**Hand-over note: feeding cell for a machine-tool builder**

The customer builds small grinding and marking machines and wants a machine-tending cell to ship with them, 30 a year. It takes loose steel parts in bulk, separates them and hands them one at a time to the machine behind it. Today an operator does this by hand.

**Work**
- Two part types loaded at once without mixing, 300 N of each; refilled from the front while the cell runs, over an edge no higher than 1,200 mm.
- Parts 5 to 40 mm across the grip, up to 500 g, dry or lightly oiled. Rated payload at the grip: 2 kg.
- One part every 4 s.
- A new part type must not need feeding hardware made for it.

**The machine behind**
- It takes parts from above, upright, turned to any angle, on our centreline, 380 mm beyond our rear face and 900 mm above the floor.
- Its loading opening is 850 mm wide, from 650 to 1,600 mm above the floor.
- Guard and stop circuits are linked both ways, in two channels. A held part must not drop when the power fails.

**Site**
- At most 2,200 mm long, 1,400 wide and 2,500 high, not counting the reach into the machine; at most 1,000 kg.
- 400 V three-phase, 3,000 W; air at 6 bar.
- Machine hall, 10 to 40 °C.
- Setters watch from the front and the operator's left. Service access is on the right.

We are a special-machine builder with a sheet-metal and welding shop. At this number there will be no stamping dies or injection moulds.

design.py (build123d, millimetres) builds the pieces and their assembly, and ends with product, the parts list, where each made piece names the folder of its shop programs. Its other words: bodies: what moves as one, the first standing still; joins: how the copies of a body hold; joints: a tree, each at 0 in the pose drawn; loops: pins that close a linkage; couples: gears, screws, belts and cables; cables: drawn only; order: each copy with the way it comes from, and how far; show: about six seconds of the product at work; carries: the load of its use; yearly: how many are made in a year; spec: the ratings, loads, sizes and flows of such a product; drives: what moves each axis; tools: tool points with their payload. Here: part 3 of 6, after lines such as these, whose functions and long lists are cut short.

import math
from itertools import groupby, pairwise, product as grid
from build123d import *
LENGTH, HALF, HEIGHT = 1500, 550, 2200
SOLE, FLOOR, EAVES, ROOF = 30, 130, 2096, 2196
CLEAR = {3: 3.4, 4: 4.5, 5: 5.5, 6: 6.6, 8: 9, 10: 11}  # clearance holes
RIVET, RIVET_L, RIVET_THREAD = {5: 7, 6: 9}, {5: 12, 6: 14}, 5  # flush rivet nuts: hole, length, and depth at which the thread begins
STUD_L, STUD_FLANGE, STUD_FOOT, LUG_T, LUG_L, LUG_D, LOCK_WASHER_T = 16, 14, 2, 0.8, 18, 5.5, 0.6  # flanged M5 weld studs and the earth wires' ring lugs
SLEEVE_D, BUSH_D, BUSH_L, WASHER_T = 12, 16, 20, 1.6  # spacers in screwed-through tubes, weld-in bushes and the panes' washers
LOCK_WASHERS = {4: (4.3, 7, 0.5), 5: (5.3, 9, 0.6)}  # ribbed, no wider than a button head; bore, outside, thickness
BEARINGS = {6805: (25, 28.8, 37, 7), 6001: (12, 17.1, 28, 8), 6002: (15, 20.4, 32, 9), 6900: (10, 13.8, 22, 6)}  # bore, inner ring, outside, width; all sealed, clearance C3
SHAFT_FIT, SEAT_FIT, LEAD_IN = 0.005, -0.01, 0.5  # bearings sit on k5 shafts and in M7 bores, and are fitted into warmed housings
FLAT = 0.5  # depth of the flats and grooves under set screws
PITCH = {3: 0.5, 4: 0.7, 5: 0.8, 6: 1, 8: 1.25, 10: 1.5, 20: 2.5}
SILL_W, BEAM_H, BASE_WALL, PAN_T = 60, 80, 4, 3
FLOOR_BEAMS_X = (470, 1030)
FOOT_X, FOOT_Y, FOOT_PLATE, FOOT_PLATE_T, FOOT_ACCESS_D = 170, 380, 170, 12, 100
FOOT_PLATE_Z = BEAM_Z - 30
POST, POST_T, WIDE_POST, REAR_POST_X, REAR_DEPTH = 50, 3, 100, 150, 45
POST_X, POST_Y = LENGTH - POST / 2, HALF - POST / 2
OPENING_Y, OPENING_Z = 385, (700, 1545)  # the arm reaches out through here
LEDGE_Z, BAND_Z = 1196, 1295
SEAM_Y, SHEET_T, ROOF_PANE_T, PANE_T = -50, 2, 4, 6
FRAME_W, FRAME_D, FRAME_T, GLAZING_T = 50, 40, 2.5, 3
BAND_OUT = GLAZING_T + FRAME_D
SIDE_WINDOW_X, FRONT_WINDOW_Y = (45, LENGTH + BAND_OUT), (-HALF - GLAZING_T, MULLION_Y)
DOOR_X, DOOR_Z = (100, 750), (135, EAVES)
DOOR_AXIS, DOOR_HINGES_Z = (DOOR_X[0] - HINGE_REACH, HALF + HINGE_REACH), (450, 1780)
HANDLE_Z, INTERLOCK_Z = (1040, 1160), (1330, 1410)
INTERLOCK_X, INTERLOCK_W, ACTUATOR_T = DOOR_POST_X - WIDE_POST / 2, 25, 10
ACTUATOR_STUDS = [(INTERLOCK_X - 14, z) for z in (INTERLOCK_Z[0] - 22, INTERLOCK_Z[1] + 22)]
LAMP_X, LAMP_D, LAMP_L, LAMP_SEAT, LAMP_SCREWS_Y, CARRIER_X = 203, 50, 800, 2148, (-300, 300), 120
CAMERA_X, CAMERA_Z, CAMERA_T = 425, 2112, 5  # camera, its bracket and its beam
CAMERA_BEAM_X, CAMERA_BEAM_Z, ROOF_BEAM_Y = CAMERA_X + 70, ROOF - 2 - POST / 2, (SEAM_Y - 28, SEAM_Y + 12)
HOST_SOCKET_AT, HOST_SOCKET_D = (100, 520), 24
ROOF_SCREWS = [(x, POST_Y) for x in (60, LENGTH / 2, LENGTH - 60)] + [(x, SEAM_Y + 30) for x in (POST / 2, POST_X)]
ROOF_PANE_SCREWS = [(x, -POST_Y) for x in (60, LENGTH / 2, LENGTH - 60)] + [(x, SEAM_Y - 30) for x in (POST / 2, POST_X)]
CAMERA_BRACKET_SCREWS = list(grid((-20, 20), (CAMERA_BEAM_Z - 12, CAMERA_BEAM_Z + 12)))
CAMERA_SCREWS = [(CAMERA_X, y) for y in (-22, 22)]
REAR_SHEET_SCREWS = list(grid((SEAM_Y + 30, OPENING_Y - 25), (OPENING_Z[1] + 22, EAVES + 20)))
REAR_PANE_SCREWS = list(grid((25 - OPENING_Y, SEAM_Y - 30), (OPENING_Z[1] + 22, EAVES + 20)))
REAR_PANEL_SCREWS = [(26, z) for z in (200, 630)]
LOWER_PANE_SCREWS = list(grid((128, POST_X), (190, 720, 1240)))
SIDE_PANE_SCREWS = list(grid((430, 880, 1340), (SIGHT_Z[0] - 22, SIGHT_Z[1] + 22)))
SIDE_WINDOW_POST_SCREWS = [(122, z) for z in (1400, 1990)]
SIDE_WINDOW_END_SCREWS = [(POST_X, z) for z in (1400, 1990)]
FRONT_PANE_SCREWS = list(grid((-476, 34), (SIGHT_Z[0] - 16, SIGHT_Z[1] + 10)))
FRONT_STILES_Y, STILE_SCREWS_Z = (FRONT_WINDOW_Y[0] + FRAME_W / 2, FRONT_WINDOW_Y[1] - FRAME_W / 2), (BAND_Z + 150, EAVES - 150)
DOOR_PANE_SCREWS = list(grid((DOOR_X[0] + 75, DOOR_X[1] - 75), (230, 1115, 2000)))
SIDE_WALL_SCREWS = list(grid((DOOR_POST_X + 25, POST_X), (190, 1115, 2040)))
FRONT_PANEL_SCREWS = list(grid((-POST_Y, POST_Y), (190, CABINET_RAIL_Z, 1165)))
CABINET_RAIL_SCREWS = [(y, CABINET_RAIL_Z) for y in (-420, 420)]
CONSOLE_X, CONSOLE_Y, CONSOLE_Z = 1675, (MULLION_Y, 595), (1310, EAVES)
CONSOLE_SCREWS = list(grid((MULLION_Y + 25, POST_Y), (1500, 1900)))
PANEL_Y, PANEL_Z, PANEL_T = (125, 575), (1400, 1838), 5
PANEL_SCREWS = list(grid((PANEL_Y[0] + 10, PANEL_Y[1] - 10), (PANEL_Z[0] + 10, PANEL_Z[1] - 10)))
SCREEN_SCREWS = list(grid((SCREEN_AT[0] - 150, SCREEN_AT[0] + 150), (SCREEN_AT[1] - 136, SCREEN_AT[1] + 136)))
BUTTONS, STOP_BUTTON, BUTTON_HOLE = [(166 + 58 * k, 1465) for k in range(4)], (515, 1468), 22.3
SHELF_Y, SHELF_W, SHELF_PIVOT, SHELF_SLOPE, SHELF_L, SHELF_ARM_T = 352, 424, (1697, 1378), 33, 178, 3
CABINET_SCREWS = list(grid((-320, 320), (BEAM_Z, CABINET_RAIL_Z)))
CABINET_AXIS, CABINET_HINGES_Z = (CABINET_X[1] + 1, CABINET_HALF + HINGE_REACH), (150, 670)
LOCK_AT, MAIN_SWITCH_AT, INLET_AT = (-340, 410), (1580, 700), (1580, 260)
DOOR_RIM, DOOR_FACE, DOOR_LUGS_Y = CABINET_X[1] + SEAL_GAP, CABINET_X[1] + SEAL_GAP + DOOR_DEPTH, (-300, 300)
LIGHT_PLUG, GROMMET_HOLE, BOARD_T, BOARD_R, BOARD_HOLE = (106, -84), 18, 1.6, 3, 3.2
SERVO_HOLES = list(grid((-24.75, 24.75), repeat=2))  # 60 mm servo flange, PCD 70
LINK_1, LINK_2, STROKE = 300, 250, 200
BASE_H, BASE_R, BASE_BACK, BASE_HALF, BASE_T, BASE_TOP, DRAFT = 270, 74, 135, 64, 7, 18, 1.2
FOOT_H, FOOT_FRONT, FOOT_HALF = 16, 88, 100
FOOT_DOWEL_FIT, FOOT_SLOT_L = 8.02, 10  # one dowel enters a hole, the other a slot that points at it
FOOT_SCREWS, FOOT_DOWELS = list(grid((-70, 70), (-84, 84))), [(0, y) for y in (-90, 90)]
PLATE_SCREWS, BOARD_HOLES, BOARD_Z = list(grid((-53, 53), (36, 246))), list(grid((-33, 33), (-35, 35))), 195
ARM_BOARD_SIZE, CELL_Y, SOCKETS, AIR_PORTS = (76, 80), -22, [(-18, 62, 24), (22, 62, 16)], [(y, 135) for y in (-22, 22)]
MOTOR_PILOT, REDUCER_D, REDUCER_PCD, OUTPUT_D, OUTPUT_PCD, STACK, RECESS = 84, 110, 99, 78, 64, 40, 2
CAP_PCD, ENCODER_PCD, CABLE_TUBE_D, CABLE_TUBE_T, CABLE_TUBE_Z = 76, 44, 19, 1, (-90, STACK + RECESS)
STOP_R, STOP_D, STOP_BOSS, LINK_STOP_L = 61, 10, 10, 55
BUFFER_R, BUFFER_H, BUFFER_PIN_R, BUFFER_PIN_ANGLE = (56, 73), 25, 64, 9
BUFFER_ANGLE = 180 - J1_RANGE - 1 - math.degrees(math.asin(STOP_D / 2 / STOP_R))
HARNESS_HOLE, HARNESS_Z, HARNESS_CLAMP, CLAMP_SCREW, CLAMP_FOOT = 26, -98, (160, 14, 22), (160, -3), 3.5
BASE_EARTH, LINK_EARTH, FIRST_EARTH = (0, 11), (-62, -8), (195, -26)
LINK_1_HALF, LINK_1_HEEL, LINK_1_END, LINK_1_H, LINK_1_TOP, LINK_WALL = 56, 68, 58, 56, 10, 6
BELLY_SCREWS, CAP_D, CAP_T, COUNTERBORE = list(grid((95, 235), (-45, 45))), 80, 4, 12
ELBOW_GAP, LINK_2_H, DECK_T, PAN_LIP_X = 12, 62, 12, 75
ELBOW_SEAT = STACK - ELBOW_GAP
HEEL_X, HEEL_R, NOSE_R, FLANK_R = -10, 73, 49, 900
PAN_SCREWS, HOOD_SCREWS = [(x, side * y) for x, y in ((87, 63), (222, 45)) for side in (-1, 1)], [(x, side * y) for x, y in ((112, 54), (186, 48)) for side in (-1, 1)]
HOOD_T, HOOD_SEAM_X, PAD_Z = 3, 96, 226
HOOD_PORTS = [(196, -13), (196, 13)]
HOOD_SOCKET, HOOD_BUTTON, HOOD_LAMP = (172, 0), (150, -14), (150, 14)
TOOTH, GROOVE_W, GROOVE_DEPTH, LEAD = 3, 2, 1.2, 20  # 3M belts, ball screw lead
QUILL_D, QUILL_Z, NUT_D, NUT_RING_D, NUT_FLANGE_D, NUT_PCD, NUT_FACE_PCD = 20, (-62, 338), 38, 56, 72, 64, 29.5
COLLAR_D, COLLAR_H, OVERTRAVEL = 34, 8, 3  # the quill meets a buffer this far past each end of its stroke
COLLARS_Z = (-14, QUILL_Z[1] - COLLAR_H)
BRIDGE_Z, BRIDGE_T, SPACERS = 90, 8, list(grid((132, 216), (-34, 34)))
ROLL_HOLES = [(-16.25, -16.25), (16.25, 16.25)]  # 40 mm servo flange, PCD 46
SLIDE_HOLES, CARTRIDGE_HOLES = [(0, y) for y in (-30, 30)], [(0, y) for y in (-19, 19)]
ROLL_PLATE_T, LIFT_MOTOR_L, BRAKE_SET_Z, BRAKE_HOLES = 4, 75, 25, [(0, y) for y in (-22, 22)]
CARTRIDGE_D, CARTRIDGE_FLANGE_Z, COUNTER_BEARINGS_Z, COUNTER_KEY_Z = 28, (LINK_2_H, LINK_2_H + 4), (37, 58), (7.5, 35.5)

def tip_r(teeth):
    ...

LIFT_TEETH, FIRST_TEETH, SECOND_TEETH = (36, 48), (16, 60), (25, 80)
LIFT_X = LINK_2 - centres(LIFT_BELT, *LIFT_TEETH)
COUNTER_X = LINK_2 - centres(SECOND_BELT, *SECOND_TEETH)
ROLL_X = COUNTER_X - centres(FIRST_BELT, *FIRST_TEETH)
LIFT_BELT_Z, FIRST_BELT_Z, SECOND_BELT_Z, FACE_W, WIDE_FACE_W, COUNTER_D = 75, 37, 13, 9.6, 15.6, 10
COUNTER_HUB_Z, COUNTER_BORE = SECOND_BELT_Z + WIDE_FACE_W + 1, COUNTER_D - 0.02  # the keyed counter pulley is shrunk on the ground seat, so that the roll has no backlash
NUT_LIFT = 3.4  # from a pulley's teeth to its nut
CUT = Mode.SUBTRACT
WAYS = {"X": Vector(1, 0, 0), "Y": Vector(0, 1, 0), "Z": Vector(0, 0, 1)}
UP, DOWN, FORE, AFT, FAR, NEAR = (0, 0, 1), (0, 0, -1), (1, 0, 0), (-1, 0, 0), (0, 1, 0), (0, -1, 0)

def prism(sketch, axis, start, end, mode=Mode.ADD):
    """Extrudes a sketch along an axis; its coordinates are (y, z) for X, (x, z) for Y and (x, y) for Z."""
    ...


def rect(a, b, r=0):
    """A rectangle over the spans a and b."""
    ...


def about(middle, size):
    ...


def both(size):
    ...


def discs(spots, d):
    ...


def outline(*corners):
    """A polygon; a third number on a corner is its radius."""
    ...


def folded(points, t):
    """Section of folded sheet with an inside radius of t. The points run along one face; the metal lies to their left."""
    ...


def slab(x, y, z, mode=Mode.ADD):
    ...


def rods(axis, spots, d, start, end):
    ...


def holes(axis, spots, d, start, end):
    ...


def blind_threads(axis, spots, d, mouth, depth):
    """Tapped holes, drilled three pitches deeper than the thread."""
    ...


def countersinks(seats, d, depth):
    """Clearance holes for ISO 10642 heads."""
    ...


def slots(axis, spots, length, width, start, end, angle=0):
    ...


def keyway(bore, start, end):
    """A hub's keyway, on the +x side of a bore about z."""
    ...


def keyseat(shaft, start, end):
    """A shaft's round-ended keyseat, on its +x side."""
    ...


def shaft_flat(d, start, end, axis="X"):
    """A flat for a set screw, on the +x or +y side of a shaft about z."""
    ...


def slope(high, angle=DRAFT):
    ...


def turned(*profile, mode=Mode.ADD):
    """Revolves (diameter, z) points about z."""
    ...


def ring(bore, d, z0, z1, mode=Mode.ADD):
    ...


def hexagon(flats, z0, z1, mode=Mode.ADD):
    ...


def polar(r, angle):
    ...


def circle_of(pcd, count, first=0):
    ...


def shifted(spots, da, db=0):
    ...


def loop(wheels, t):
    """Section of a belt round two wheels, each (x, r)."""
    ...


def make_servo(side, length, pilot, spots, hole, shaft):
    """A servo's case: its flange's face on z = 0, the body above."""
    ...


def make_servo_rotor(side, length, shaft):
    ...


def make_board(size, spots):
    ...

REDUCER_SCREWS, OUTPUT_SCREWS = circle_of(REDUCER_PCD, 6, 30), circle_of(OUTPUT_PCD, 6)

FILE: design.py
def make_cable_tube():
    with BuildPart() as tube:
        ring(CABLE_TUBE_D - 2 * CABLE_TUBE_T, CABLE_TUBE_D, *CABLE_TUBE_Z)
    return tube.part


def make_tube_liner():
    """It stands beyond both ends of the cable tube, so that the harness rubs on no steel."""
    with BuildPart() as liner:
        bore = CABLE_TUBE_D - 2 * CABLE_TUBE_T
        ring(bore - 1, bore - 0.1, CABLE_TUBE_Z[0] - 3, CABLE_TUBE_Z[1] + 3)
    return liner.part


def make_stop_buffer():
    """A sector about its joint's axis, on +x."""
    with BuildPart() as buffer:
        inner, outer = BUFFER_R
        with BuildSketch() as plan:
            Circle(outer)
            Circle(inner, mode=CUT)
            add(outline((0, 0), polar(2 * outer, -BUFFER_ANGLE), polar(2 * outer, BUFFER_ANGLE)), mode=Mode.INTERSECT)
            fillet(plan.vertices().filter_by(lambda v: abs(v.Y) > 1), 2)
        prism(plan.sketch, "Z", 0, BUFFER_H)
        holes("Z", ELBOW_STOPS, STOP_D - 0.3, 0, BUFFER_H)
    return buffer.part


def make_harness_plate():
    """It guides the harness loosely on the motor's side of the joint, so that the twist spreads over the whole free length."""
    with BuildPart() as plate:
        with BuildSketch() as plan:
            Circle(HARNESS_HOLE / 2 + 5)
            Rectangle(MOTOR_PILOT - 2, 10)
            fillet(plan.vertices().filter_by(lambda v: abs(v.X) < 20), 8)
            fillet(plan.vertices().filter_by(lambda v: abs(v.X) > 35), 2)
        prism(plan.sketch, "Z", -SHEET_T, 0)
        holes("Z", [(0, 0)], HARNESS_HOLE, -SHEET_T, 0)
        holes("Z", circle_of(CAP_PCD, 2), CLEAR[3], -SHEET_T, 0)
    return plate.part


def make_o_ring():
    with BuildPart() as seal:
        Torus((57.5 + 1.5) / 2, 0.75)
    return seal.part


# ---------------------------------------------------------------- arm: base
BASE_STOPS, ELBOW_STOPS = ([polar(BUFFER_PIN_R, middle + side * BUFFER_PIN_ANGLE) for side in both(1)] for middle in (180, 0))


def base_plan(grow, back, corner=0):
    """The round column and the box behind it."""
    with BuildSketch() as plan:
        Circle(BASE_R + grow)
        add(rect((-back, 0), both(BASE_HALF + grow)))
        fillet([v for v in plan.vertices() if -60 < v.X < -10 and abs(v.Y) > 10], 20 - grow)
        if corner:
            fillet(plan.vertices().group_by(Axis.X)[0], corner)
    return plan.sketch


def base_body(stock=0, back=lambda z: BASE_BACK):
    """The base's outside: it narrows upward by the draft. back gives the place of its rear face at each height."""
    with BuildPart() as body:
        loft([Pos(0, 0, z) * base_foot(slope(FOOT_H - z), back(z)) for z in (-stock, FOOT_H)])
        loft([Pos(0, 0, z) * base_plan(slope(BASE_H - z), back(z)) for z in (FOOT_H, BASE_H + stock)])
        root = [edge for edge in body.edges().filter_by_position(Axis.Z, FOOT_H - 0.1, FOOT_H + 0.1) if edge.center().X > 1 - back(FOOT_H)]
        fillet([edge for edge in root if abs(edge.center().Y) < FOOT_HALF - 10 and edge.center().X < FOOT_FRONT - 4], 3)
    return body.part


def base_room(floor=0):
    with BuildPart() as room:
        top, back = BASE_H - BASE_TOP, BASE_BACK - BASE_T - 1
        loft([Pos(0, 0, z) * base_plan(slope(BASE_H - z) - BASE_T, back, 4) for z in (floor, top)])
        fillet(room.edges().group_by(Axis.Z)[-1], 3)
    return room.part


def base_foot(grow=0, back=BASE_BACK):
    front, half = FOOT_FRONT + grow, FOOT_HALF + grow
    return outline((-back, -half), (front, -half, 10 + grow), (front, half, 10 + grow), (-back, half))


def base_window():
    return rect(both(44), (30, BASE_H - 26), 12)


def make_arm_base():
    with BuildPart() as base:
        add(base_body())
        holes("X", [BASE_EARTH], 5, -BASE_BACK, -BASE_BACK + 2 * BASE_T)
        add(base_room(), mode=CUT)
        prism(base_window(), "X", -BASE_BACK, -100, CUT)
        holes("X", PLATE_SCREWS, 4, -BASE_BACK, -BASE_BACK + BASE_T + 2)
        turned((0, BASE_H - BASE_TOP), (MOTOR_PILOT, BASE_H - BASE_TOP), (MOTOR_PILOT, BASE_H - 0.5), (MOTOR_PILOT + 1, BASE_H), (0, BASE_H), mode=CUT)
        holes("Z", REDUCER_SCREWS, 5, BASE_H - BASE_TOP, BASE_H)
        holes("Z", BASE_STOPS, STOP_D - 0.02, BASE_H - BASE_TOP, BASE_H)
        holes("Z", FOOT_SCREWS, CLEAR[8], 0, FOOT_H)
        holes("Z", FOOT_DOWELS[:1], FOOT_DOWEL_FIT, 0, FOOT_H)
        slots("Z", FOOT_DOWELS[1:], FOOT_SLOT_L, FOOT_DOWEL_FIT, 0, FOOT_H, 90)
    return base.part


def make_connector_plate():
    with BuildPart() as plate:
        through = (-BASE_BACK - SHEET_T, -BASE_BACK)
        prism(rect(both(60), (20, BASE_H - 8), 4), "X", *through)
        holes("X", PLATE_SCREWS, CLEAR[4], *through)
        holes("X", shifted(BOARD_HOLES, 0, BOARD_Z), 4.2, *through)
        holes("X", AIR_PORTS, 12.3, *through)
        for y, z, d in SOCKETS:
            holes("X", [(y, z)], d + 0.3, *through)
    return plate.part


def make_arm_board():
    with BuildPart() as board:
        add(make_board(ARM_BOARD_SIZE, BOARD_HOLES))
        holes("Z", [(side * 23.25, CELL_Y - side * 6) for side in both(1)], 2.65, 0, BOARD_T)  # pegs of the holder for an AA cell
    return board.part


# ---------------------------------------------------------------- arm: first link (z = 0 at its underside)
def link_1_plan(inset):
    return rect((inset - LINK_1_HEEL, LINK_1 + LINK_1_END - inset), both(LINK_1_HALF - inset), 36 - inset)


def link_1_body(low=0):
    """The link's outside; low is the underside, with any stock."""
    with BuildPart() as body:
        loft([Pos(0, 0, z) * link_1_plan(slope(z)) for z in (low, LINK_1_H)])
        fillet(body.edges().group_by(Axis.Z)[-1], 11)
    return body.part


def lugs(spots, r, ways):
    """Round noses that run out into a wall."""
    with BuildSketch() as sketch:
        for spot, (dx, dy) in zip(spots, ways):
            SlotCenterPoint((spot[0] + 10 * dx, spot[1] + 10 * dy), spot, 2 * r)
    return sketch.sketch


def outward(spots):
    return [(0, math.copysign(1, y)) for _, y in spots]


def blended(room, noses, r):
    """A casting's room with lugs standing in it, each blended into its wall."""
    with BuildSketch() as plan:
        add(room)
        add(noses, mode=CUT)
        offset(amount=-r)
        offset(amount=r)
    return plan.sketch


def link_1_hollow(inset):
    room = rect((52 + inset, LINK_1 + LINK_1_END - LINK_WALL - inset), both(LINK_1_HALF - LINK_WALL - inset), 28 - inset)
    return blended(room, lugs(BELLY_SCREWS, 7 + inset, outward(BELLY_SCREWS)) + lugs([(STOP_R, 0)], 11 + inset, [(-1, 0)]), 4.5 - inset)


def link_1_room(low=0):
    """A trough that opens downward; the hub over the shoulder stays solid."""
    with BuildPart() as room:
        loft([Pos(0, 0, z) * link_1_hollow(slope(z, 2)) for z in (low, LINK_1_H - LINK_1_TOP)])
        roof = LINK_1_H - LINK_1_TOP
        for spot, d in (((LINK_1 - STOP_R, 0), 24), (FIRST_EARTH, 16)):  # bosses for the elbow's stop pin and the earth screw
            loft([Pos(0, 0, roof - z) * discs([spot], d - 2 * slope(z, 5)) for z in (0, STOP_BOSS)], mode=CUT)
        fillet(room.edges().group_by(Axis.Z)[-1], 2.5)
    return room.part


CABLE_WAY, CABLE_WAY_H = 30, 34  # the harness leaves the hub at this angle


def cable_way():
    with BuildSketch() as way, Locations(Rot(0, 0, CABLE_WAY) * Pos(34, 0)):
        SlotCenterToCenter(68, 18)
    return way.sketch


def make_first_link():
    with BuildPart() as link:
        top, roof = LINK_1_H, LINK_1_H - LINK_1_TOP
        add(link_1_body())
        add(link_1_room(), mode=CUT)
        turned((0, 0), (OUTPUT_D + 1, 0), (OUTPUT_D + 0.04, 0.5), (OUTPUT_D + 0.04, RECESS), (0, RECESS), mode=CUT)
        prism(cable_way(), "Z", 0, CABLE_WAY_H, CUT)
        holes("Z", [(0, 0)], CAP_D, top - CAP_T, top)
        holes("Z", OUTPUT_SCREWS, 9.5, top - COUNTERBORE, top)
        holes("Z", OUTPUT_SCREWS, CLEAR[5], 0, top)
        blind_threads("Z", [(0, 0)], 4, top - CAP_T, -9)
        holes("Z", [(LINK_1, 0)], OUTPUT_D + 0.04, top - RECESS, top)
        holes("Z", [(LINK_1, 0)], 24, roof - 1, top)
        holes("Z", shifted(OUTPUT_SCREWS, LINK_1), CLEAR[5], roof - 1, top)
        holes("Z", [(STOP_R, 0)], STOP_D - 0.02, 0, 26)
        holes("Z", [(LINK_1 - STOP_R, 0)], STOP_D - 0.02, roof - STOP_BOSS, top)
        blind_threads("Z", BELLY_SCREWS, 4, 0, 10)
        blind_threads("Z", [CLAMP_SCREW], 4, roof, 6)
        blind_threads("Z", [FIRST_EARTH], 5, roof - STOP_BOSS, 11)
    return link.part


def make_harness_clamp():
    with BuildPart() as clamp:
        (x, y, z), roof = HARNESS_CLAMP, LINK_1_H - LINK_1_TOP
        rods("X", [(y, z)], 19, *about(x, 10))
        slab(about(x, 10), about(y, 4), (z, roof))
        slab(about(x, 10), (CLAMP_SCREW[1] - 6, y), (roof - CLAMP_FOOT, roof))
        holes("X", [(y, z)], 15.5, *about(x, 10))
        holes("Z", [CLAMP_SCREW], CLEAR[4], roof - CLAMP_FOOT, roof)
    return clamp.part


def make_shoulder_cap():
    with BuildPart() as cap:
        rods("Z", [(0, 0)], CAP_D - 0.6, 0, CAP_T)
        countersinks([Plane.XY.offset(CAP_T)], 4, CAP_T)
    return cap.part


def make_belly_plate():
    """Its end is forked round the shoulder, so that it slides off the assembled arm."""
    with BuildPart() as plate:
        prism(link_1_plan(1), "Z", -SHEET_T, 0)
        slab((-LINK_1_HEEL, 0), both(LINK_1_HALF), (-SHEET_T, 0), CUT)
        holes("Z", [(0, 0)], OUTPUT_D + 3, -SHEET_T, 0)
        slots("Z", [(0, 0)], 2 * STOP_R + STOP_D + 3, STOP_D + 3, -SHEET_T, 0)
        holes("Z", BELLY_SCREWS, CLEAR[4], -SHEET_T, 0)
    return plate.part


# ---------------------------------------------------------------- arm: second link (z = 0 at the rim of its skirt)
NUT_SCREWS, NUT_FACE_SCREWS = circle_of(NUT_PCD, 4, 45), circle_of(NUT_FACE_PCD, 4, 45)
DECK_Z = LINK_2_H - DECK_T


def link_2_plan(inset):
    """A round heel and a round nose, joined by two bulging flanks."""
    heel, nose = Vector(HEEL_X, 0), Vector(LINK_2, 0)
    a, b, apart = FLANK_R - HEEL_R, FLANK_R - NOSE_R, LINK_2 - HEEL_X
    along = (a**2 - b**2 + apart**2) / (2 * apart)
    centre = Vector(HEEL_X + along, -math.sqrt(a**2 - along**2))
    start, middle, end = (centre + (p - centre).normalized() * (FLANK_R - inset) for p in (heel, (heel + nose) / 2, nose))
    flip = lambda p: Vector(p.X, -p.Y)
    with BuildSketch() as plan:
        with BuildLine():
            ThreePointArc(start, heel - Vector(HEEL_R - inset, 0), flip(start))
            ThreePointArc(flip(start), flip(middle), flip(end))
            ThreePointArc(flip(end), nose + Vector(NOSE_R - inset, 0), end)
            ThreePointArc(end, middle, start)
        make_face()
    return plan.sketch


def link_2_body(stock=0):
    """The link's outside; stock lies on the faces that are milled."""
    with BuildPart() as body:
        loft([Pos(0, 0, z) * link_2_plan(slope(LINK_2_H - z)) for z in (-stock, LINK_2_H + stock)])
    return body.part


def link_2_room(stock=0):
    """The room inside the skirt, under the deck, round the boss over the elbow."""
    with BuildPart() as room:
        loft([Pos(0, 0, z) * blended(link_2_plan(LINK_WALL + slope(z)), lugs(PAN_SCREWS, 7 + slope(z), outward(PAN_SCREWS)), 3.5 - slope(z)) for z in (-stock, DECK_Z)])
        boss = lambda grow: rect((REDUCER_D / 2 - 20, BUFFER_R[1] - 0.5 + grow), both(19.5 + grow), 9 + grow)  # it holds the buffer's pins
        loft([Pos(0, 0, z) * boss(slope(z - ELBOW_SEAT)) for z in (ELBOW_SEAT + 2, DECK_Z)], mode=CUT)
        turned((0, ELBOW_SEAT - stock), (REDUCER_D - 2 * slope(stock), ELBOW_SEAT - stock), (REDUCER_D + 2 * slope(DECK_Z - ELBOW_SEAT), DECK_Z), (0, DECK_Z), mode=CUT)
        upright = [edge for edge in room.edges() if edge.bounding_box().size.Z > 15 and edge.center().Z > ELBOW_SEAT]  # where the two bosses meet
        fillet([edge for edge in upright if abs(math.hypot(edge.center().X, edge.center().Y) - REDUCER_D / 2) < 1 and abs(edge.center().Y) > 10], 3)
        fillet(room.edges().group_by(Axis.Z)[-1], 2)
    return room.part


def make_second_link():
    with BuildPart() as link:
        deck = (DECK_Z - 1, LINK_2_H)
        add(link_2_body())
        add(link_2_room(), mode=CUT)
        turned((0, ELBOW_SEAT), (MOTOR_PILOT + 1, ELBOW_SEAT), (MOTOR_PILOT, ELBOW_SEAT + 0.5), (MOTOR_PILOT, LINK_2_H), (0, LINK_2_H), mode=CUT)
        holes("Z", REDUCER_SCREWS, 5, ELBOW_SEAT, LINK_2_H)
        holes("Z", ELBOW_STOPS, STOP_D - 0.02, ELBOW_SEAT, LINK_2_H)
        holes("Z", [(LINK_2, 0)], NUT_RING_D + 0.02, *deck)
        slots("Z", [(COUNTER_X, 0)], CARTRIDGE_D + 3, CARTRIDGE_D + 0.2, *deck)  # the countershaft slides to tension the second belt
        slots("Z", [(ROLL_X, 0)], 32, 26, *deck)
        holes("Z", shifted(NUT_SCREWS, LINK_2) + shifted(CARTRIDGE_HOLES, COUNTER_X) + shifted(SLIDE_HOLES, ROLL_X), 4, *deck)
        holes("Z", [*SPACERS, LINK_EARTH], 5, *deck)
        holes("Z", HOOD_SCREWS, CLEAR[4], *deck)
        blind_threads("Z", PAN_SCREWS, 4, 0, 10)
        holes("Y", [(COUNTER_X, SECOND_BELT_Z - 4.5)], 7, -HEEL_R, -40)  # a key reaches the counter pinion's set screw
    return link.part


def make_belt_pan():
    with BuildPart() as plate:
        prism(link_2_plan(2), "Z", -SHEET_T, 0)
        slab((HEEL_X - HEEL_R, PAN_LIP_X + 2 * SHEET_T + 0.5), both(100), (-SHEET_T, 0), CUT)
        prism(folded([(PAN_LIP_X, DECK_Z - 4), (PAN_LIP_X, -SHEET_T), (PAN_LIP_X + 20, -SHEET_T)], SHEET_T), "Y", *both(64))  # keeps fingers from the belts
        holes("Z", [(LINK_2, 0)], COLLAR_D + 3, -SHEET_T, 0)  # the lower buffer passes, and lands on the roll pulley
        holes("Z", PAN_SCREWS, CLEAR[4], -SHEET_T, 0)
    return plate.part


def hood_body(wall):
    """The hood's outside, or with a wall the room in it: flanks that lean in, under an arched crown with a rounded edge."""
    with BuildPart() as body:
        low, high = LINK_2_H - bool(wall), 260
        loft([Pos(0, 0, z) * link_2_plan(2 + wall + slope(z - LINK_2_H, 1.5)) for z in (low, high)])
        with BuildSketch() as crown:
            with BuildLine():
                ThreePointArc((-90, 204 - wall), (60, 227 - wall), (310, 158 - wall))
                Polyline((310, 158 - wall), (310, 0), (-90, 0), (-90, 204 - wall))
            make_face()
        prism(crown.sketch, "Y", *both(100), Mode.INTERSECT)
        fillet(body.faces().filter_by(GeomType.CYLINDER).sort_by(Axis.Z)[-1].edges(), 28 - wall)
    return body.part


def make_hood():
    with BuildPart() as hood:
        add(hood_body(0))
        slab(about(HOOD_SEAM_X, 2), both(100), (0, 260), CUT)  # a seam runs over it
        add(hood_body(1) & Pos(HOOD_SEAM_X, 0, LINK_2_H) * Box(4, 200, 200, align=(Align.CENTER, Align.CENTER, Align.MIN), mode=Mode.PRIVATE))
        prism(rect((138, 210), both(26), 8), "Z", 185, PAD_Z)  # user panel
        rods("Z", [(LINK_2, 0)], 46, 165, 212)  # chimney round the quill
        add(hood_body(HOOD_T), mode=CUT)
        prism(rect((141, 207), both(23), 5), "Z", 180, PAD_Z - HOOD_T, CUT)
        holes("Z", [(LINK_2, 0)], 40, 150, 212)
        for x, y in HOOD_SCREWS:
            with BuildPart(mode=Mode.PRIVATE) as lug:
                slab(about(x, 12), (y - math.copysign(5.5, y), y + math.copysign(30, y)), (LINK_2_H, LINK_2_H + 14))
                prism(link_2_plan(3.5), "Z", LINK_2_H, LINK_2_H + 14, Mode.INTERSECT)
            add(lug.part)
        holes("Z", HOOD_SCREWS, 5, LINK_2_H, LINK_2_H + 14)
        for spots, d in ((HOOD_PORTS, 10.4), ([HOOD_SOCKET], 16.4), ([HOOD_BUTTON, HOOD_LAMP], 8.4)):
            holes("Z", spots, d, PAD_Z - HOOD_T, PAD_Z)
    return hood.part


def make_quill():  # its ball tracks are left out
    with BuildPart() as quill:
        low, high = QUILL_Z
        turned((14, low), (QUILL_D - 1, low), (QUILL_D - 0.02, low + LEAD_IN), (QUILL_D - 0.02, high), (17, high), (14, high - 2))
        for z in COLLARS_Z:
            ring(QUILL_D - 2 * FLAT, QUILL_D, *about(z + COLLAR_H / 2, 4.2), mode=CUT)
        slab((QUILL_FLAT, QUILL_D), both(QUILL_D), (low + CAP_Z[0] - 0.1, low + CAP_Z[1] + 0.1), CUT)  # the tool's flat
    return quill.part


def make_nut_ring(low, seat, high):
    """The support bearing's outer ring; its flange lies on z = seat."""
    with BuildPart() as outer:
        turned((NUT_D + 0.06, low), (NUT_RING_D, low), (NUT_RING_D, seat), (NUT_FLANGE_D, seat), (NUT_FLANGE_D, seat + 6), (NUT_RING_D, seat + 6), (NUT_RING_D, high), (NUT_D + 0.06, high))
        holes("Z", NUT_SCREWS, CLEAR[4], seat, seat + 6)
    return outer.part


def make_quill_nut(low, high):
    with BuildPart() as nut:
        ring(QUILL_D + 0.02, NUT_D, low, high)
        holes("Z", NUT_FACE_SCREWS, 3, low, low + 8)
    return nut.part


def toothed(teeth, face=FACE_W):
    """Cuts the round-bottomed grooves of a 3M pulley into a face that starts at z = 0."""
    with BuildSketch() as grooves, PolarLocations(tip_r(teeth) - GROOVE_DEPTH + GROOVE_W, teeth):
        SlotCenterToCenter(GROOVE_W, GROOVE_W)
    prism(grooves.sketch, "Z", 0, face, CUT)


def make_nut_pulley(teeth, face):
    """It is screwed under a nut, and centred on it by a recess."""
    with BuildPart() as pulley:
        d, seat = 2 * tip_r(teeth), face + NUT_LIFT
        turned((21, 0), (d, 0), (d, face), (42, face), (42, seat + 2), (NUT_D + 0.04, seat + 2), (NUT_D + 0.04, seat), (21, seat))
        toothed(teeth, face)
        holes("Z", NUT_FACE_SCREWS, CLEAR[3], 0, seat)
        if face > FACE_W:
            holes("Z", NUT_FACE_SCREWS, 6.2, 0, face - FACE_W)
    return pulley.part


def make_lift_pulley():
    return make_nut_pulley(LIFT_TEETH[1], FACE_W)


def make_roll_pulley():
    return make_nut_pulley(SECOND_TEETH[1], WIDE_FACE_W)


def make_counter_pulley():
    """A cup round the cartridge, so that the lower bearing lies close to the pinion."""
    with BuildPart() as pulley:
        d, low, bore, cup = 2 * tip_r(FIRST_TEETH[1]), COUNTER_HUB_Z - FIRST_BELT_Z, COUNTER_BORE, CARTRIDGE_D + 3
        turned((bore, low), (40, low), (40, 0), (d, 0), (d, FACE_W), (cup, FACE_W), (cup, -1), (bore + 2 * LEAD_IN, -1), (bore, -1 - LEAD_IN))
        toothed(FIRST_TEETH[1])
        keyway(COUNTER_D, low, 0)
    return pulley.part

def make_pinion(teeth, bore, hub, face):
    """A stock flanged pulley: its face from z = 0 up, its hub above. The wide one is keyed."""
    with BuildPart() as pinion:
        d = 2 * tip_r(teeth)
        turned((bore, -1), (d + 4, -1), (d + 4, 0), (d, 0), (d, face), (d + 4, face), (d + 4, face + 1), (hub, face + 1), (hub, face + 8), (bore, face + 8))
        toothed(teeth, face)
        holes("X", [(0, face + 4.5)], 4, 0, hub)
        if face > FACE_W:
            keyway(bore, -1, face + 8)
    return pinion.part


def make_timing_belt(xs, teeth, z, face=FACE_W):  # the belt's teeth are left out
    with BuildPart() as belt:
        prism(loop([(x, tip_r(n)) for x, n in zip(xs, teeth)], 1.3), "Z", z + 0.3, z + face - 0.3)
    return belt.part


def make_cartridge():
    with BuildPart() as cartridge:
        (low, upper), (z, top), (*_, d, width) = COUNTER_BEARINGS_Z, CARTRIDGE_FLANGE_Z, BEARINGS[6900]
        seat = d + SEAT_FIT
        outside = [(CARTRIDGE_D - 1, low), (CARTRIDGE_D, low + LEAD_IN), (CARTRIDGE_D, z), (50, z), (50, top)]
        turned((seat + 1, low), *outside, (seat + 1, top), (seat, top - LEAD_IN), (seat, upper), (19, upper), (19, low + width), (seat, low + width), (seat, low + LEAD_IN))
        holes("Z", CARTRIDGE_HOLES, 6.2, z, top)
    return cartridge.part


def make_countershaft():
    with BuildPart() as shaft:
        tip, low, shank, seat = SECOND_BELT_Z - 8, COUNTER_HUB_Z + LEAD_IN, COUNTER_D - 0.02, COUNTER_D + SHAFT_FIT
        head = COUNTER_BEARINGS_Z[1] + BEARINGS[6900][3]
        turned((0, tip), (COUNTER_D - 1, tip), (shank, tip + LEAD_IN), (shank, low - LEAD_IN), (seat, low), (seat, head), (13, head), (13, head + 2), (0, head + 2))
        keyseat(COUNTER_D, *COUNTER_KEY_Z)
    return shaft.part


def make_roll_motor_plate():
    with BuildPart() as plate:
        prism(rect(both(22), both(38), 4), "Z", 0, ROLL_PLATE_T)
        holes("Z", [(0, 0)], 30.2, 0, ROLL_PLATE_T)
        holes("Z", ROLL_HOLES, 4, 0, ROLL_PLATE_T)
        slots("Z", SLIDE_HOLES, 9, CLEAR[4], 0, ROLL_PLATE_T)
    return plate.part


def make_bridge():
    with BuildPart() as bridge:
        with BuildSketch() as plan:
            add(outline((123, -41, 6), (226, -41), (LINK_2, -38), (LINK_2, 38), (226, 41), (123, 41, 6)))
            with Locations((LINK_2, 0)):
                Circle(38)
        prism(plan.sketch, "Z", 0, BRIDGE_T)
        holes("Z", [(LINK_2, 0)], NUT_RING_D + 0.02, 0, BRIDGE_T)
        slots("Z", [(LIFT_X, 0)], 54, 50.2, 0, BRIDGE_T)
        holes("Z", shifted(NUT_SCREWS, LINK_2), 4, 0, BRIDGE_T)
        holes("Z", shifted(SERVO_HOLES, LIFT_X), 4, 0, BRIDGE_T)  # M4 in the motor's 5.5 holes leaves play to tension the belt
        holes("Z", SPACERS, CLEAR[5], 0, BRIDGE_T)
    return bridge.part


def make_lift_motor():
    with BuildPart() as case:
        add(make_servo(60, LIFT_MOTOR_L, 50, SERVO_HOLES, 5.5, 14))
        holes("Z", [(0, 0)], 8.2, 0, LIFT_MOTOR_L)
        holes("Z", BRAKE_HOLES, 3, LIFT_MOTOR_L - 10, LIFT_MOTOR_L)
    return case.part


def make_lift_rotor():
    with BuildPart() as rotor:
        add(make_servo_rotor(60, LIFT_MOTOR_L, 14))
        rods("Z", [(0, 0)], 7.98, 20, LIFT_MOTOR_L + 28)
        shaft_flat(8, LIFT_MOTOR_L + 18, LIFT_MOTOR_L + 28)
    return rotor.part


def make_brake():
    with BuildPart() as brake:
        turned((10, 0), (52, 0), (52, 22), (17, 22), (17, 8.1), (37, 8.1), (37, 2.9), (10, 2.9))
        holes("Z", BRAKE_HOLES, CLEAR[3], 0, 22)
    return brake.part


def make_brake_disc():
    with BuildPart() as disc:
        turned((8, 3), (36, 3), (36, 8), (16, 8), (16, 28), (8, 28))
        holes("X", [(0, BRAKE_SET_Z)], 3, 0, 8)
    return disc.part


def make_collar():
    with BuildPart() as collar:
        d, high = COLLAR_D, COLLAR_H
        turned((QUILL_D + 0.02, 0), (d - 1, 0), (d, LEAD_IN), (d, high - LEAD_IN), (d - 1, high), (QUILL_D + 0.02, high))
        for axis in "XY":
            holes(axis, [(0, high / 2)], 4, 0, d / 2)
    return collar.part


def make_lift_buffer(z):
    with BuildPart() as buffer:
        ring(QUILL_D - 0.6, COLLAR_D - 2, *z)
    return buffer.part


# ---------------------------------------------------------------- gripper (z = 0 at the quill's end)
HUB_HALF, HUB_T, HUB_H, HUB_HOLES, HUB_DOWELS = (15, 26), 22, 18, [(0, y) for y in both(21)], [(-9, y) for y in both(21)]
QUILL_FLAT, CAP_Z, HUB_CAP_T, HUB_DOWEL_SEAT = 9, (4, HUB_H), 8, 6.5
HUB_CAP_SCREWS, HUB_PORT_Z = [(y, sum(CAP_Z) / 2) for y in both(14)], -12
GRIPPER_HALF, GRIPPER_Z, GRIP_TRAVEL, GRIPPER_PORT_Z = (16, 40), -HUB_T - 40, 10, -HUB_T - 26
JAW_Y, JAW_HALF, JAW_Z = (18, 38), 4, GRIPPER_Z - 14
FINGER_SCREWS, FINGER_SET = [(y, GRIPPER_Z - 7) for y in (25, 33)], 5  # set either way in their slots, the fingers take parts from 4 to 44
FINGER_Y, FINGER_HALF, FINGER_TIP, PAD_T, PAD_H = 19, 9, JAW_Z - 40, 2, 20


def make_gripper_hub():
    """Its cap lies in the quill's flat and draws the quill into the bore; the air tubes leave through the cross hole."""
    with BuildPart() as hub:
        x, y = HUB_HALF
        prism(rect(both(x), both(y), 3), "Z", -HUB_T, HUB_H)
        holes("Z", [(0, 0)], QUILL_D + 0.02, 0, HUB_H)
        holes("Z", [(0, 0)], 14, -HUB_T, 0)
        holes("X", [(0, HUB_PORT_Z)], 15, *both(x))
        slab((QUILL_FLAT - 1, x), both(y), (CAP_Z[0] - 1, HUB_H), CUT)
        holes("Z", HUB_HOLES, CLEAR[4], -HUB_T, HUB_H)
        holes("Z", HUB_DOWELS, 3.98, -HUB_T, 7 - HUB_T)
        holes("X", HUB_CAP_SCREWS, 4, -x, QUILL_FLAT)
    return hub.part


def make_hub_cap():
    with BuildPart() as cap:
        through = (QUILL_FLAT, QUILL_FLAT + HUB_CAP_T)
        slab(through, both(20), CAP_Z)
        holes("X", HUB_CAP_SCREWS, CLEAR[4], *through)
    return cap.part


def make_gripper_body():
    with BuildPart() as body:
        x, y = GRIPPER_HALF
        prism(rect(both(x), both(y), 3), "Z", GRIPPER_Z, -HUB_T)
        slab(both(JAW_HALF + 0.05), both(y), (GRIPPER_Z, GRIPPER_Z + 4), CUT)  # the jaws' T-slot
        slab(both(JAW_HALF + 4.05), both(y), (GRIPPER_Z + 4, GRIPPER_Z + 11.05), CUT)
        holes("Z", HUB_HOLES, 4, -HUB_T - 11, -HUB_T)
        holes("Z", HUB_DOWELS, 4.02, -HUB_T - 6, -HUB_T)
        for side in both(1):
            holes("X", [(3 * side, GRIPPER_PORT_Z)], 5, side * x, side * (x - 6))
    return body.part


def make_air_elbow():
    with BuildPart() as elbow:
        rods("Z", [(0, 0)], 5, -4, 0)
        hexagon(8, 0, 4)
        rods("X", [(0, 8)], 10, -5, 14)
        holes("X", [(0, 8)], 4.2, 6, 14)
    return elbow.part


def make_jaw():
    with BuildPart() as jaw:
        slab(both(JAW_HALF + 4), JAW_Y, (GRIPPER_Z + 4.05, GRIPPER_Z + 11))
        slab(both(JAW_HALF), JAW_Y, (JAW_Z, GRIPPER_Z + 5))
        holes("X", FINGER_SCREWS, 4, *both(JAW_HALF))
    return jaw.part


def make_finger():
    """Its tab is screwed to the jaw's side, and its shoulder bears on the jaw's end."""
    with BuildPart() as finger:
        (first, z), (last, _) = FINGER_SCREWS
        inner, outer, top = first - FINGER_SET - 5, last + FINGER_SET + 5, GRIPPER_Z - 1
        leg = [(FINGER_Y + 11, JAW_Z - 5, 6), (FINGER_Y + 5, FINGER_TIP), (FINGER_Y, FINGER_TIP), (FINGER_Y, JAW_Z - 10, 6)]
        prism(outline((inner, top), (outer, top), (outer, JAW_Z - 5), *leg, (inner, JAW_Z - 4)), "X", *both(FINGER_HALF))
        slab((-FINGER_HALF, JAW_HALF), (inner, outer), (JAW_Z, top), CUT)
        slots("X", [((first + last) / 2, z)], last - first + 2 * FINGER_SET + CLEAR[4], CLEAR[4], *both(FINGER_HALF))
    return finger.part


def make_finger_pad():
    with BuildPart() as pad:
        face, top = FINGER_Y - PAD_T, FINGER_TIP + PAD_H
        prism(outline((FINGER_Y, FINGER_TIP), (FINGER_Y, top), (face, top), (face, FINGER_TIP + 3), (FINGER_Y - 0.5, FINGER_TIP)), "X", *both(FINGER_HALF))
    return pad.part


# ---------------------------------------------------------------- parts list: what each piece is, and where its copies lie
PIECES, AT, SCREWS, RIVET_NUTS = {}, {}, {}, {5: [], 6: []}
HERE = [Location()]
S235, DC01, INOX, ALU, CAST = "mild steel S235", "steel DC01", "stainless steel 304", "aluminium 6061-T6", "aluminium A356"  # the foundry treats its castings to T6
WHITE, BLACK, GREY, ARM_WHITE = "#f4f4f2 paint", "#232426 paint", "#9aa0a3 paint", "#dcdde0 paint"
STEEL, BRIGHT, ZINC, DARK = "steel", "aluminium", "zinc steel", "black plastic"


def made(name, material, finish, places=HERE, **more):
    PIECES[name], AT[name] = {"folder": name.lower().replace(" ", "_"), "material": material, "finish": finish, **more}, places


def bought(name, article, places=HERE, finish=None, grams=None, **more):
    stated = {"finish": finish, "grams": grams, **more}
    PIECES[name], AT[name] = {"bought": article, **{k: v for k, v in stated.items() if v is not None}}, places


def screwed(name, standard, d, length, places, finish=None):
    SCREWS[name] = standard, d, length
    bought(name, f"{standard} M{d}x{length}", places, finish)


def point(axis, spot, level):
    a, b = spot
    return {"X": (level, a, b), "Y": (a, level, b), "Z": (a, b, level)}[axis]


def facing(origin, way, x_dir=None):
    return Plane(origin, x_dir=x_dir, z_dir=way).location


def seats(axis, spots, level, side):
    """Places on a face whose outward side is +1 or -1 along the axis."""
    return [facing(point(axis, spot, level), WAYS[axis] * side) for spot in spots]


def flanks(spots, level, side=1):
    """The same seats on the near and the far flank; side -1 puts the heads inside."""
    return seats("Y", spots, -level, -side) + seats("Y", spots, level, side)


def on(frames, places=HERE):
    return [frame * place for frame in frames for place in places]


def tapped(axis, spots, d, start, end):
    return [{"male": False, "d": d, "pitch": PITCH[d], "from": point(axis, s, start), "to": point(axis, s, end)} for s in spots]


def panel_part(name, article, places, thread, behind, wall, finish, grams):
    """A part that a ring nut holds in a wall of that thickness."""
    fine = {"d": thread, "pitch": 1.5 if thread > 22 else 1}
    bought(name, article, places, finish, grams, threads=[{"male": True, **fine, "from": [0, 0, 0], "to": [0, 0, -behind]}])
    bought(f"{name} nut", f"ring nut M{thread}x{fine['pitch']}", on(places, [Pos(0, 0, -wall - 4)]), STEEL, threads=[{"male": False, **fine, "from": [0, 0, 0], "to": [0, 0, 4]}])


def clinched(name, d, places, sheet=DC01):
    """Nuts that are pressed into thin sheet from behind. Stainless sheet would flatten the plated kind, and takes hardened stainless ones."""
    hardened = {"finish": "hardened stainless steel", "material": "stainless steel 420"}
    bought(name, f"CLINCH M{d}", places, **(hardened if sheet == INOX else {}))


def riveted(d, places, *hosts):
    """Rivet nuts for the screws of a thin wall; of several hosts each takes an equal run of the places."""
    RIVET_NUTS[d] += [(hosts[k * len(hosts) // len(places)], place) for k, place in enumerate(places)]


def washered(name, places):
    """Wide washers spread the screws' force over a pane; gives the seats on top of them."""
    bought(f"{name} washer", "wide washer 6.4 x 18 x 1.6", places, "stainless steel")
    return on(places, [Pos(0, 0, WASHER_T)])


def locked(name, d, places):
    """Lock washers for screws that clamp too little metal to keep their preload; gives the seats on top of them."""
    bought(f"{name} lock washer", "ribbed lock washer " + " x ".join(map(str, LOCK_WASHERS[d])), places, ZINC)
    return on(places, [Pos(0, 0, LOCK_WASHERS[d][2])])


def bearing(name, size, places):
    bought(f"{name} inner ring", f"BEARING {size}", places)
    bought(f"{name} outer ring", f"BEARING {size}", places)


def members(plane, a, b):
    """The two rails, then the last and the first stile of a mitred frame over the spans a and b."""
    mid_a, mid_b = sum(a) / 2, sum(b) / 2
    return on([plane.location], [Pos(mid_a, b[0]), Pos(mid_a, b[1]) * Rot(0, 0, 180), Pos(a[1], mid_b) * Rot(0, 0, 90), Pos(a[0], mid_b) * Rot(0, 0, -90)])


# cabin
ENDS = [Location(), Pos(LENGTH, 0, 0) * Rot(0, 0, 180)]
FEET = [Pos(x, y, 0) * Rot(0, 0, 90 * k) for k, (x, y) in enumerate([(FOOT_X, -FOOT_Y), (LENGTH - FOOT_X, -FOOT_Y), (LENGTH - FOOT_X, FOOT_Y), (FOOT_X, FOOT_Y)])]
ROOF_FRAME = members(Plane.XY.offset(EAVES), (0, LENGTH), both(HALF))
SIDE_FRAME = members(Plane.XZ.offset(HALF + GLAZING_T), SIDE_WINDOW_X, (BAND_Z, EAVES))
FRONT_FRAME = members(Plane.YZ.offset(LENGTH + GLAZING_T), FRONT_WINDOW_Y, (BAND_Z, EAVES))
DOOR_FRAME = members(Plane.XZ.offset(-HALF - BAND_OUT), DOOR_X, DOOR_Z)
DOOR_HINGES, CABINET_HINGES = [Pos(*DOOR_AXIS, z) for z in DOOR_HINGES_Z], [Pos(*CABINET_AXIS, z) for z in CABINET_HINGES_Z]
made("Sill", S235, WHITE, [Pos(0, y, 0) for y in both(HALF - SILL_W / 2)])
made("Rear beam", S235, WHITE, [Pos(SILL_W / 2, 0, 0)])
made("Floor beam", S235, WHITE, [Pos(x, 0, 0) for x in FLOOR_BEAMS_X])
made("Front beam", S235, WHITE, [Pos(LENGTH - SILL_W / 2, 0, 0)])
made("Foot plate", S235, WHITE, on(FEET, [Pos(0, 0, FOOT_PLATE_Z)]))
bought("Foot", "levelling foot M20 x 100, pad 80", FEET, STEEL, 520, threads=[{"male": True, "d": 20, "pitch": 2.5, "from": [0, 0, 100], "to": [0, 0, 22]}])
bought("Foot nut", "ISO4035 M20", on(FEET, [Pos(0, 0, FOOT_PLATE_Z - 10)]))
for name in ("Floor pan", "Near rear post", "Far rear post", "Near front post", "Far front post", "Door post", "Mullion", "Cabinet rail", "Front rail", "Lintel"):
    made(name, S235, WHITE)
made("Roof side rail", S235, WHITE, ROOF_FRAME[:2])
made("Roof front rail", S235, WHITE, ROOF_FRAME[2:3])
made("Roof rear rail", S235, WHITE, ROOF_FRAME[3:])
made("Lamp carrier", S235, WHITE, ENDS)
made("Roof beam", S235, WHITE)
made("Camera beam", S235, WHITE)
bought("Lamp", "LED tube luminaire 50 x 800, 24 V 20 W", ENDS, "white plastic", 750, threads=tapped("Z", [(LAMP_X, y) for y in LAMP_SCREWS_Y], 5, LAMP_SEAT, LAMP_SEAT - 10))
screwed("Lamp screw", "ISO7380", 5, 10, on(ENDS, seats("Z", [(LAMP_X, y) for y in LAMP_SCREWS_Y], LAMP_SEAT + POST_T, 1)))
for name in ("Roof sheet", "Rear sheet", "Rear panel", "Front panel"):
    made(name, DC01, WHITE)
made("Side wall", DC01, "#56585a paint")
for name in ("Roof pane", "Rear pane", "Lower pane", "Side pane", "Front pane", "Door pane"):
    made(name, "PC", "clear")
screwed("Roof screw", "ISO7380", 6, 16, seats("Z", ROOF_SCREWS, ROOF + SHEET_T, 1))
screwed("Roof pane screw", "ISO7380", 6, 20, washered("Roof pane", seats("Z", ROOF_PANE_SCREWS, HEIGHT, 1)))
screwed("Rear screw", "ISO7380", 6, 16, seats("X", REAR_SHEET_SCREWS, -SHEET_T, -1))
screwed("Rear pane screw", "ISO7380", 6, 20, washered("Rear pane", seats("X", REAR_PANE_SCREWS, -ROOF_PANE_T, -1)))
screwed("Rear panel screw", "ISO7380", 6, 16, flanks(REAR_PANEL_SCREWS, OPENING_Y - SHEET_T, -1))
screwed("Front panel screw", "ISO7380", 6, 16, seats("X", FRONT_PANEL_SCREWS + CABINET_RAIL_SCREWS, LENGTH + SHEET_T, 1))
screwed("Side wall screw", "ISO7380", 6, 16, seats("Y", SIDE_WALL_SCREWS, HALF + SHEET_T, 1))
screwed("Lower pane screw", "ISO7380", 6, 20, washered("Lower pane", seats("Y", LOWER_PANE_SCREWS, -HALF - PANE_T, -1)))
for name, places in (("Side window rail", SIDE_FRAME[:2]), ("Side window stile", SIDE_FRAME[2:]), ("Front window rail", FRONT_FRAME[:2]), ("Front window stile", FRONT_FRAME[2:]),
                     ("Door rail", DOOR_FRAME[:2]), ("Door handle stile", DOOR_FRAME[2:3]), ("Door stile", DOOR_FRAME[3:]),
                     ("Side glazing plate", HERE), ("Pane ledge", HERE), ("Front glazing plate", HERE), ("Door glazing plate", HERE)):
    made(name, S235, BLACK, places)
screwed("Side pane screw", "ISO7380", 6, 20, washered("Side pane", seats("Y", SIDE_PANE_SCREWS, -HALF - GLAZING_T - PANE_T, -1)))
screwed("Side window screw", "ISO7380", 6, 25, washered("Side window", seats("Y", SIDE_WINDOW_POST_SCREWS, -HALF - GLAZING_T - PANE_T, -1)), "blackened steel")
screwed("Window end screw", "ISO7380", 6, 16, seats("Y", SIDE_WINDOW_END_SCREWS, -HALF - GLAZING_T, -1), "blackened steel")
screwed("Front pane screw", "ISO7380", 6, 20, washered("Front pane", seats("X", FRONT_PANE_SCREWS, LENGTH + GLAZING_T + PANE_T, 1)))
bought("Window sleeve", f"steel spacer {SLEEVE_D} x 6.6 x {FRAME_D - FRAME_T}", seats("X", list(grid(FRONT_STILES_Y, STILE_SCREWS_Z)), LENGTH + GLAZING_T, 1), ZINC)
screwed("Front window screw", "ISO7380", 6, 55, seats("X", list(grid(FRONT_STILES_Y, STILE_SCREWS_Z)), LENGTH + BAND_OUT, 1), "blackened steel")
screwed("Door pane screw", "ISO7380", 6, 20, washered("Door pane", seats("Y", DOOR_PANE_SCREWS, HALF + GLAZING_T + PANE_T, 1)))
bought("Hinge pin", "weld-on hinge 16 x 80, pin half", DOOR_HINGES + CABINET_HINGES, WHITE, material=S235)
bought("Hinge socket", "weld-on hinge 16 x 80, socket half", on(DOOR_HINGES, [Rot(0, 0, 90)]) + CABINET_HINGES, WHITE, material=S235)
HANDLE = Pos(DOOR_X[1] - FRAME_W / 2, HALF + BAND_OUT, 0)
bought("Door handle", "bow handle, 120 centres", [HANDLE], DARK, 60)
screwed("Handle screw", "ISO4762", 5, 20, on([HANDLE], seats("Y", [(0, z) for z in HANDLE_Z], 10, 1)))
bought("Interlock", "coded door interlock, 24 V, two channels, with a 500 N holding magnet and a 30 N permanent-magnet latch", HERE, "#d8a400 plastic", 250)
screwed("Interlock screw", "ISO4762", 5, 35, seats("X", [(POST_Y, z) for z in INTERLOCK_Z], INTERLOCK_X - INTERLOCK_W, -1))
bought("Interlock actuator", "coded armature plate for the door interlock", HERE, STEEL, 150)
STUD = dict(finish=STEEL, material=S235, threads=[{"male": True, "d": 5, "pitch": PITCH[5], "from": [0, 0, STUD_L], "to": [0, 0, 0]}])
bought("Actuator stud", "flanged weld stud M5 x 16", seats("Y", ACTUATOR_STUDS, HALF - STUD_FOOT, -1), **STUD)
bought("Actuator nut", "ISO4032 M5", seats("Y", ACTUATOR_STUDS, HALF - ACTUATOR_T, -1))
made("Camera bracket", S235, WHITE)
bought("Camera", "smart camera 12 MP with 16 mm C-mount lens and 630 nm band-pass filter, 24 V 8 W", [Pos(CAMERA_X, 0, 0)], DARK, 320, threads=tapped("Z", [(0, y) for _, y in CAMERA_SCREWS], 4, CAMERA_Z + CAMERA_T, CAMERA_Z + CAMERA_T + 12))
bought("Ring light", "red LED ring light 90, 24 V 6 W", [Pos(CAMERA_X, 0, 0)], "white plastic", 130)
screwed("Camera screw", "ISO4762", 4, 25, seats("Z", CAMERA_SCREWS, CAMERA_Z - 12, -1))
screwed("Camera bracket screw", "ISO7380", 6, 20, seats("X", CAMERA_BRACKET_SCREWS, CAMERA_BEAM_X - POST / 2 - CAMERA_T, -1))
panel_part("Host socket", "circular connector with plug, 19 poles, 60 V, M24", seats("X", [HOST_SOCKET_AT], 0, -1), HOST_SOCKET_D, 12, SHEET_T, BRIGHT, 70)
for screws, side_rail in ((ROOF_PANE_SCREWS, "Roof side rail-1"), (ROOF_SCREWS, "Roof side rail-2")):
    riveted(6, seats("Z", screws, ROOF, 1), *3 * [side_rail], "Roof rear rail-1", "Roof front rail-1")
riveted(6, seats("X", sorted(REAR_SHEET_SCREWS + REAR_PANE_SCREWS, key=lambda spot: spot[1]), 0, -1), "Lintel-1", "Roof rear rail-1")
riveted(6, flanks(REAR_PANEL_SCREWS, OPENING_Y, -1), "Near rear post-1", "Far rear post-1")
riveted(6, seats("X", FRONT_PANEL_SCREWS, LENGTH, 1), "Near front post-1", "Far front post-1")
riveted(6, seats("Y", SIDE_WALL_SCREWS, HALF, 1), "Door post-1", "Far front post-1")
riveted(6, seats("Y", sorted(LOWER_PANE_SCREWS + SIDE_WINDOW_POST_SCREWS + SIDE_WINDOW_END_SCREWS), -HALF, -1), "Near rear post-1", "Near front post-1")
riveted(6, seats("X", list(grid(FRONT_STILES_Y, STILE_SCREWS_Z)), LENGTH, 1), "Near front post-1", "Mullion-1")
riveted(6, seats("X", sorted(CABINET_SCREWS, key=lambda spot: spot[1]), LENGTH, 1), "Front beam-1", "Cabinet rail-1")
riveted(6, seats("Y", SIDE_PANE_SCREWS, -HALF - GLAZING_T, -1), "Side glazing plate-1")
riveted(6, seats("X", FRONT_PANE_SCREWS, LENGTH + GLAZING_T, 1), "Front glazing plate-1")
riveted(6, seats("Y", DOOR_PANE_SCREWS, HALF + GLAZING_T, 1), "Door glazing plate-1")
riveted(6, seats("X", CAMERA_BRACKET_SCREWS, CAMERA_BEAM_X - POST / 2, -1), "Camera beam-1")
riveted(6, seats("X", CABINET_RAIL_SCREWS, LENGTH, 1), "Cabinet rail-1")
riveted(6, seats("X", CONSOLE_SCREWS, LENGTH, -1), "Console back-1")
riveted(5, seats("X", [(POST_Y, z) for z in INTERLOCK_Z], INTERLOCK_X, -1), "Door post-1")
riveted(5, on([HANDLE], seats("Y", [(0, z) for z in HANDLE_Z], 0, 1)), "Door handle stile-1")
for d, nuts in RIVET_NUTS.items():
    bought(f"M{d} rivet nut", f"flush blind rivet nut M{d}", [place for _, place in nuts], ZINC, threads=tapped("Z", [(0, 0)], d, -RIVET_THREAD, -RIVET_L[d]))

# console and cabinet
PANEL_FACE = CONSOLE_X + PANEL_T
SHELF = Pos(SHELF_PIVOT[0], SHELF_Y, SHELF_PIVOT[1]) * Rot(0, SHELF_SLOPE, 0)
LOCK = [facing((DOOR_FACE, *LOCK_AT), FORE, UP)]  # it stands open; a quarter turn takes its cam behind the cabinet's frame
made("Console back", S235, BLACK)
made("Console shell", DC01, BLACK)
bought("Console sleeve", f"steel spacer {SLEEVE_D} x 6.6 x {POST - POST_T}", seats("X", CONSOLE_SCREWS, LENGTH, -1), ZINC)
screwed("Console screw", "ISO4762", 6, 65, seats("X", CONSOLE_SCREWS, LENGTH - POST, -1))
made("Panel plate", ALU, "#3a3b3d paint")
clinched("Panel clinch nut", 4, seats("X", PANEL_SCREWS, CONSOLE_X - SHEET_T, -1))
screwed("Panel screw", "ISO10642", 4, 10, seats("X", PANEL_SCREWS, PANEL_FACE, 1), "blackened steel")
bought("Touch panel", "open-frame touch panel PC 18.5 in, 24 V 40 W", HERE, "#0d4160 plastic", 4200, threads=tapped("X", SCREEN_SCREWS, 4, CONSOLE_X, CONSOLE_X - 12))
screwed("Screen screw", "ISO10642", 4, 12, seats("X", SCREEN_SCREWS, PANEL_FACE, 1), "blackened steel")
panel_part("Button", "push button 22 mm, 24 V", seats("X", BUTTONS, PANEL_FACE, 1), 22, 18, PANEL_T, "#55575a plastic", 35)
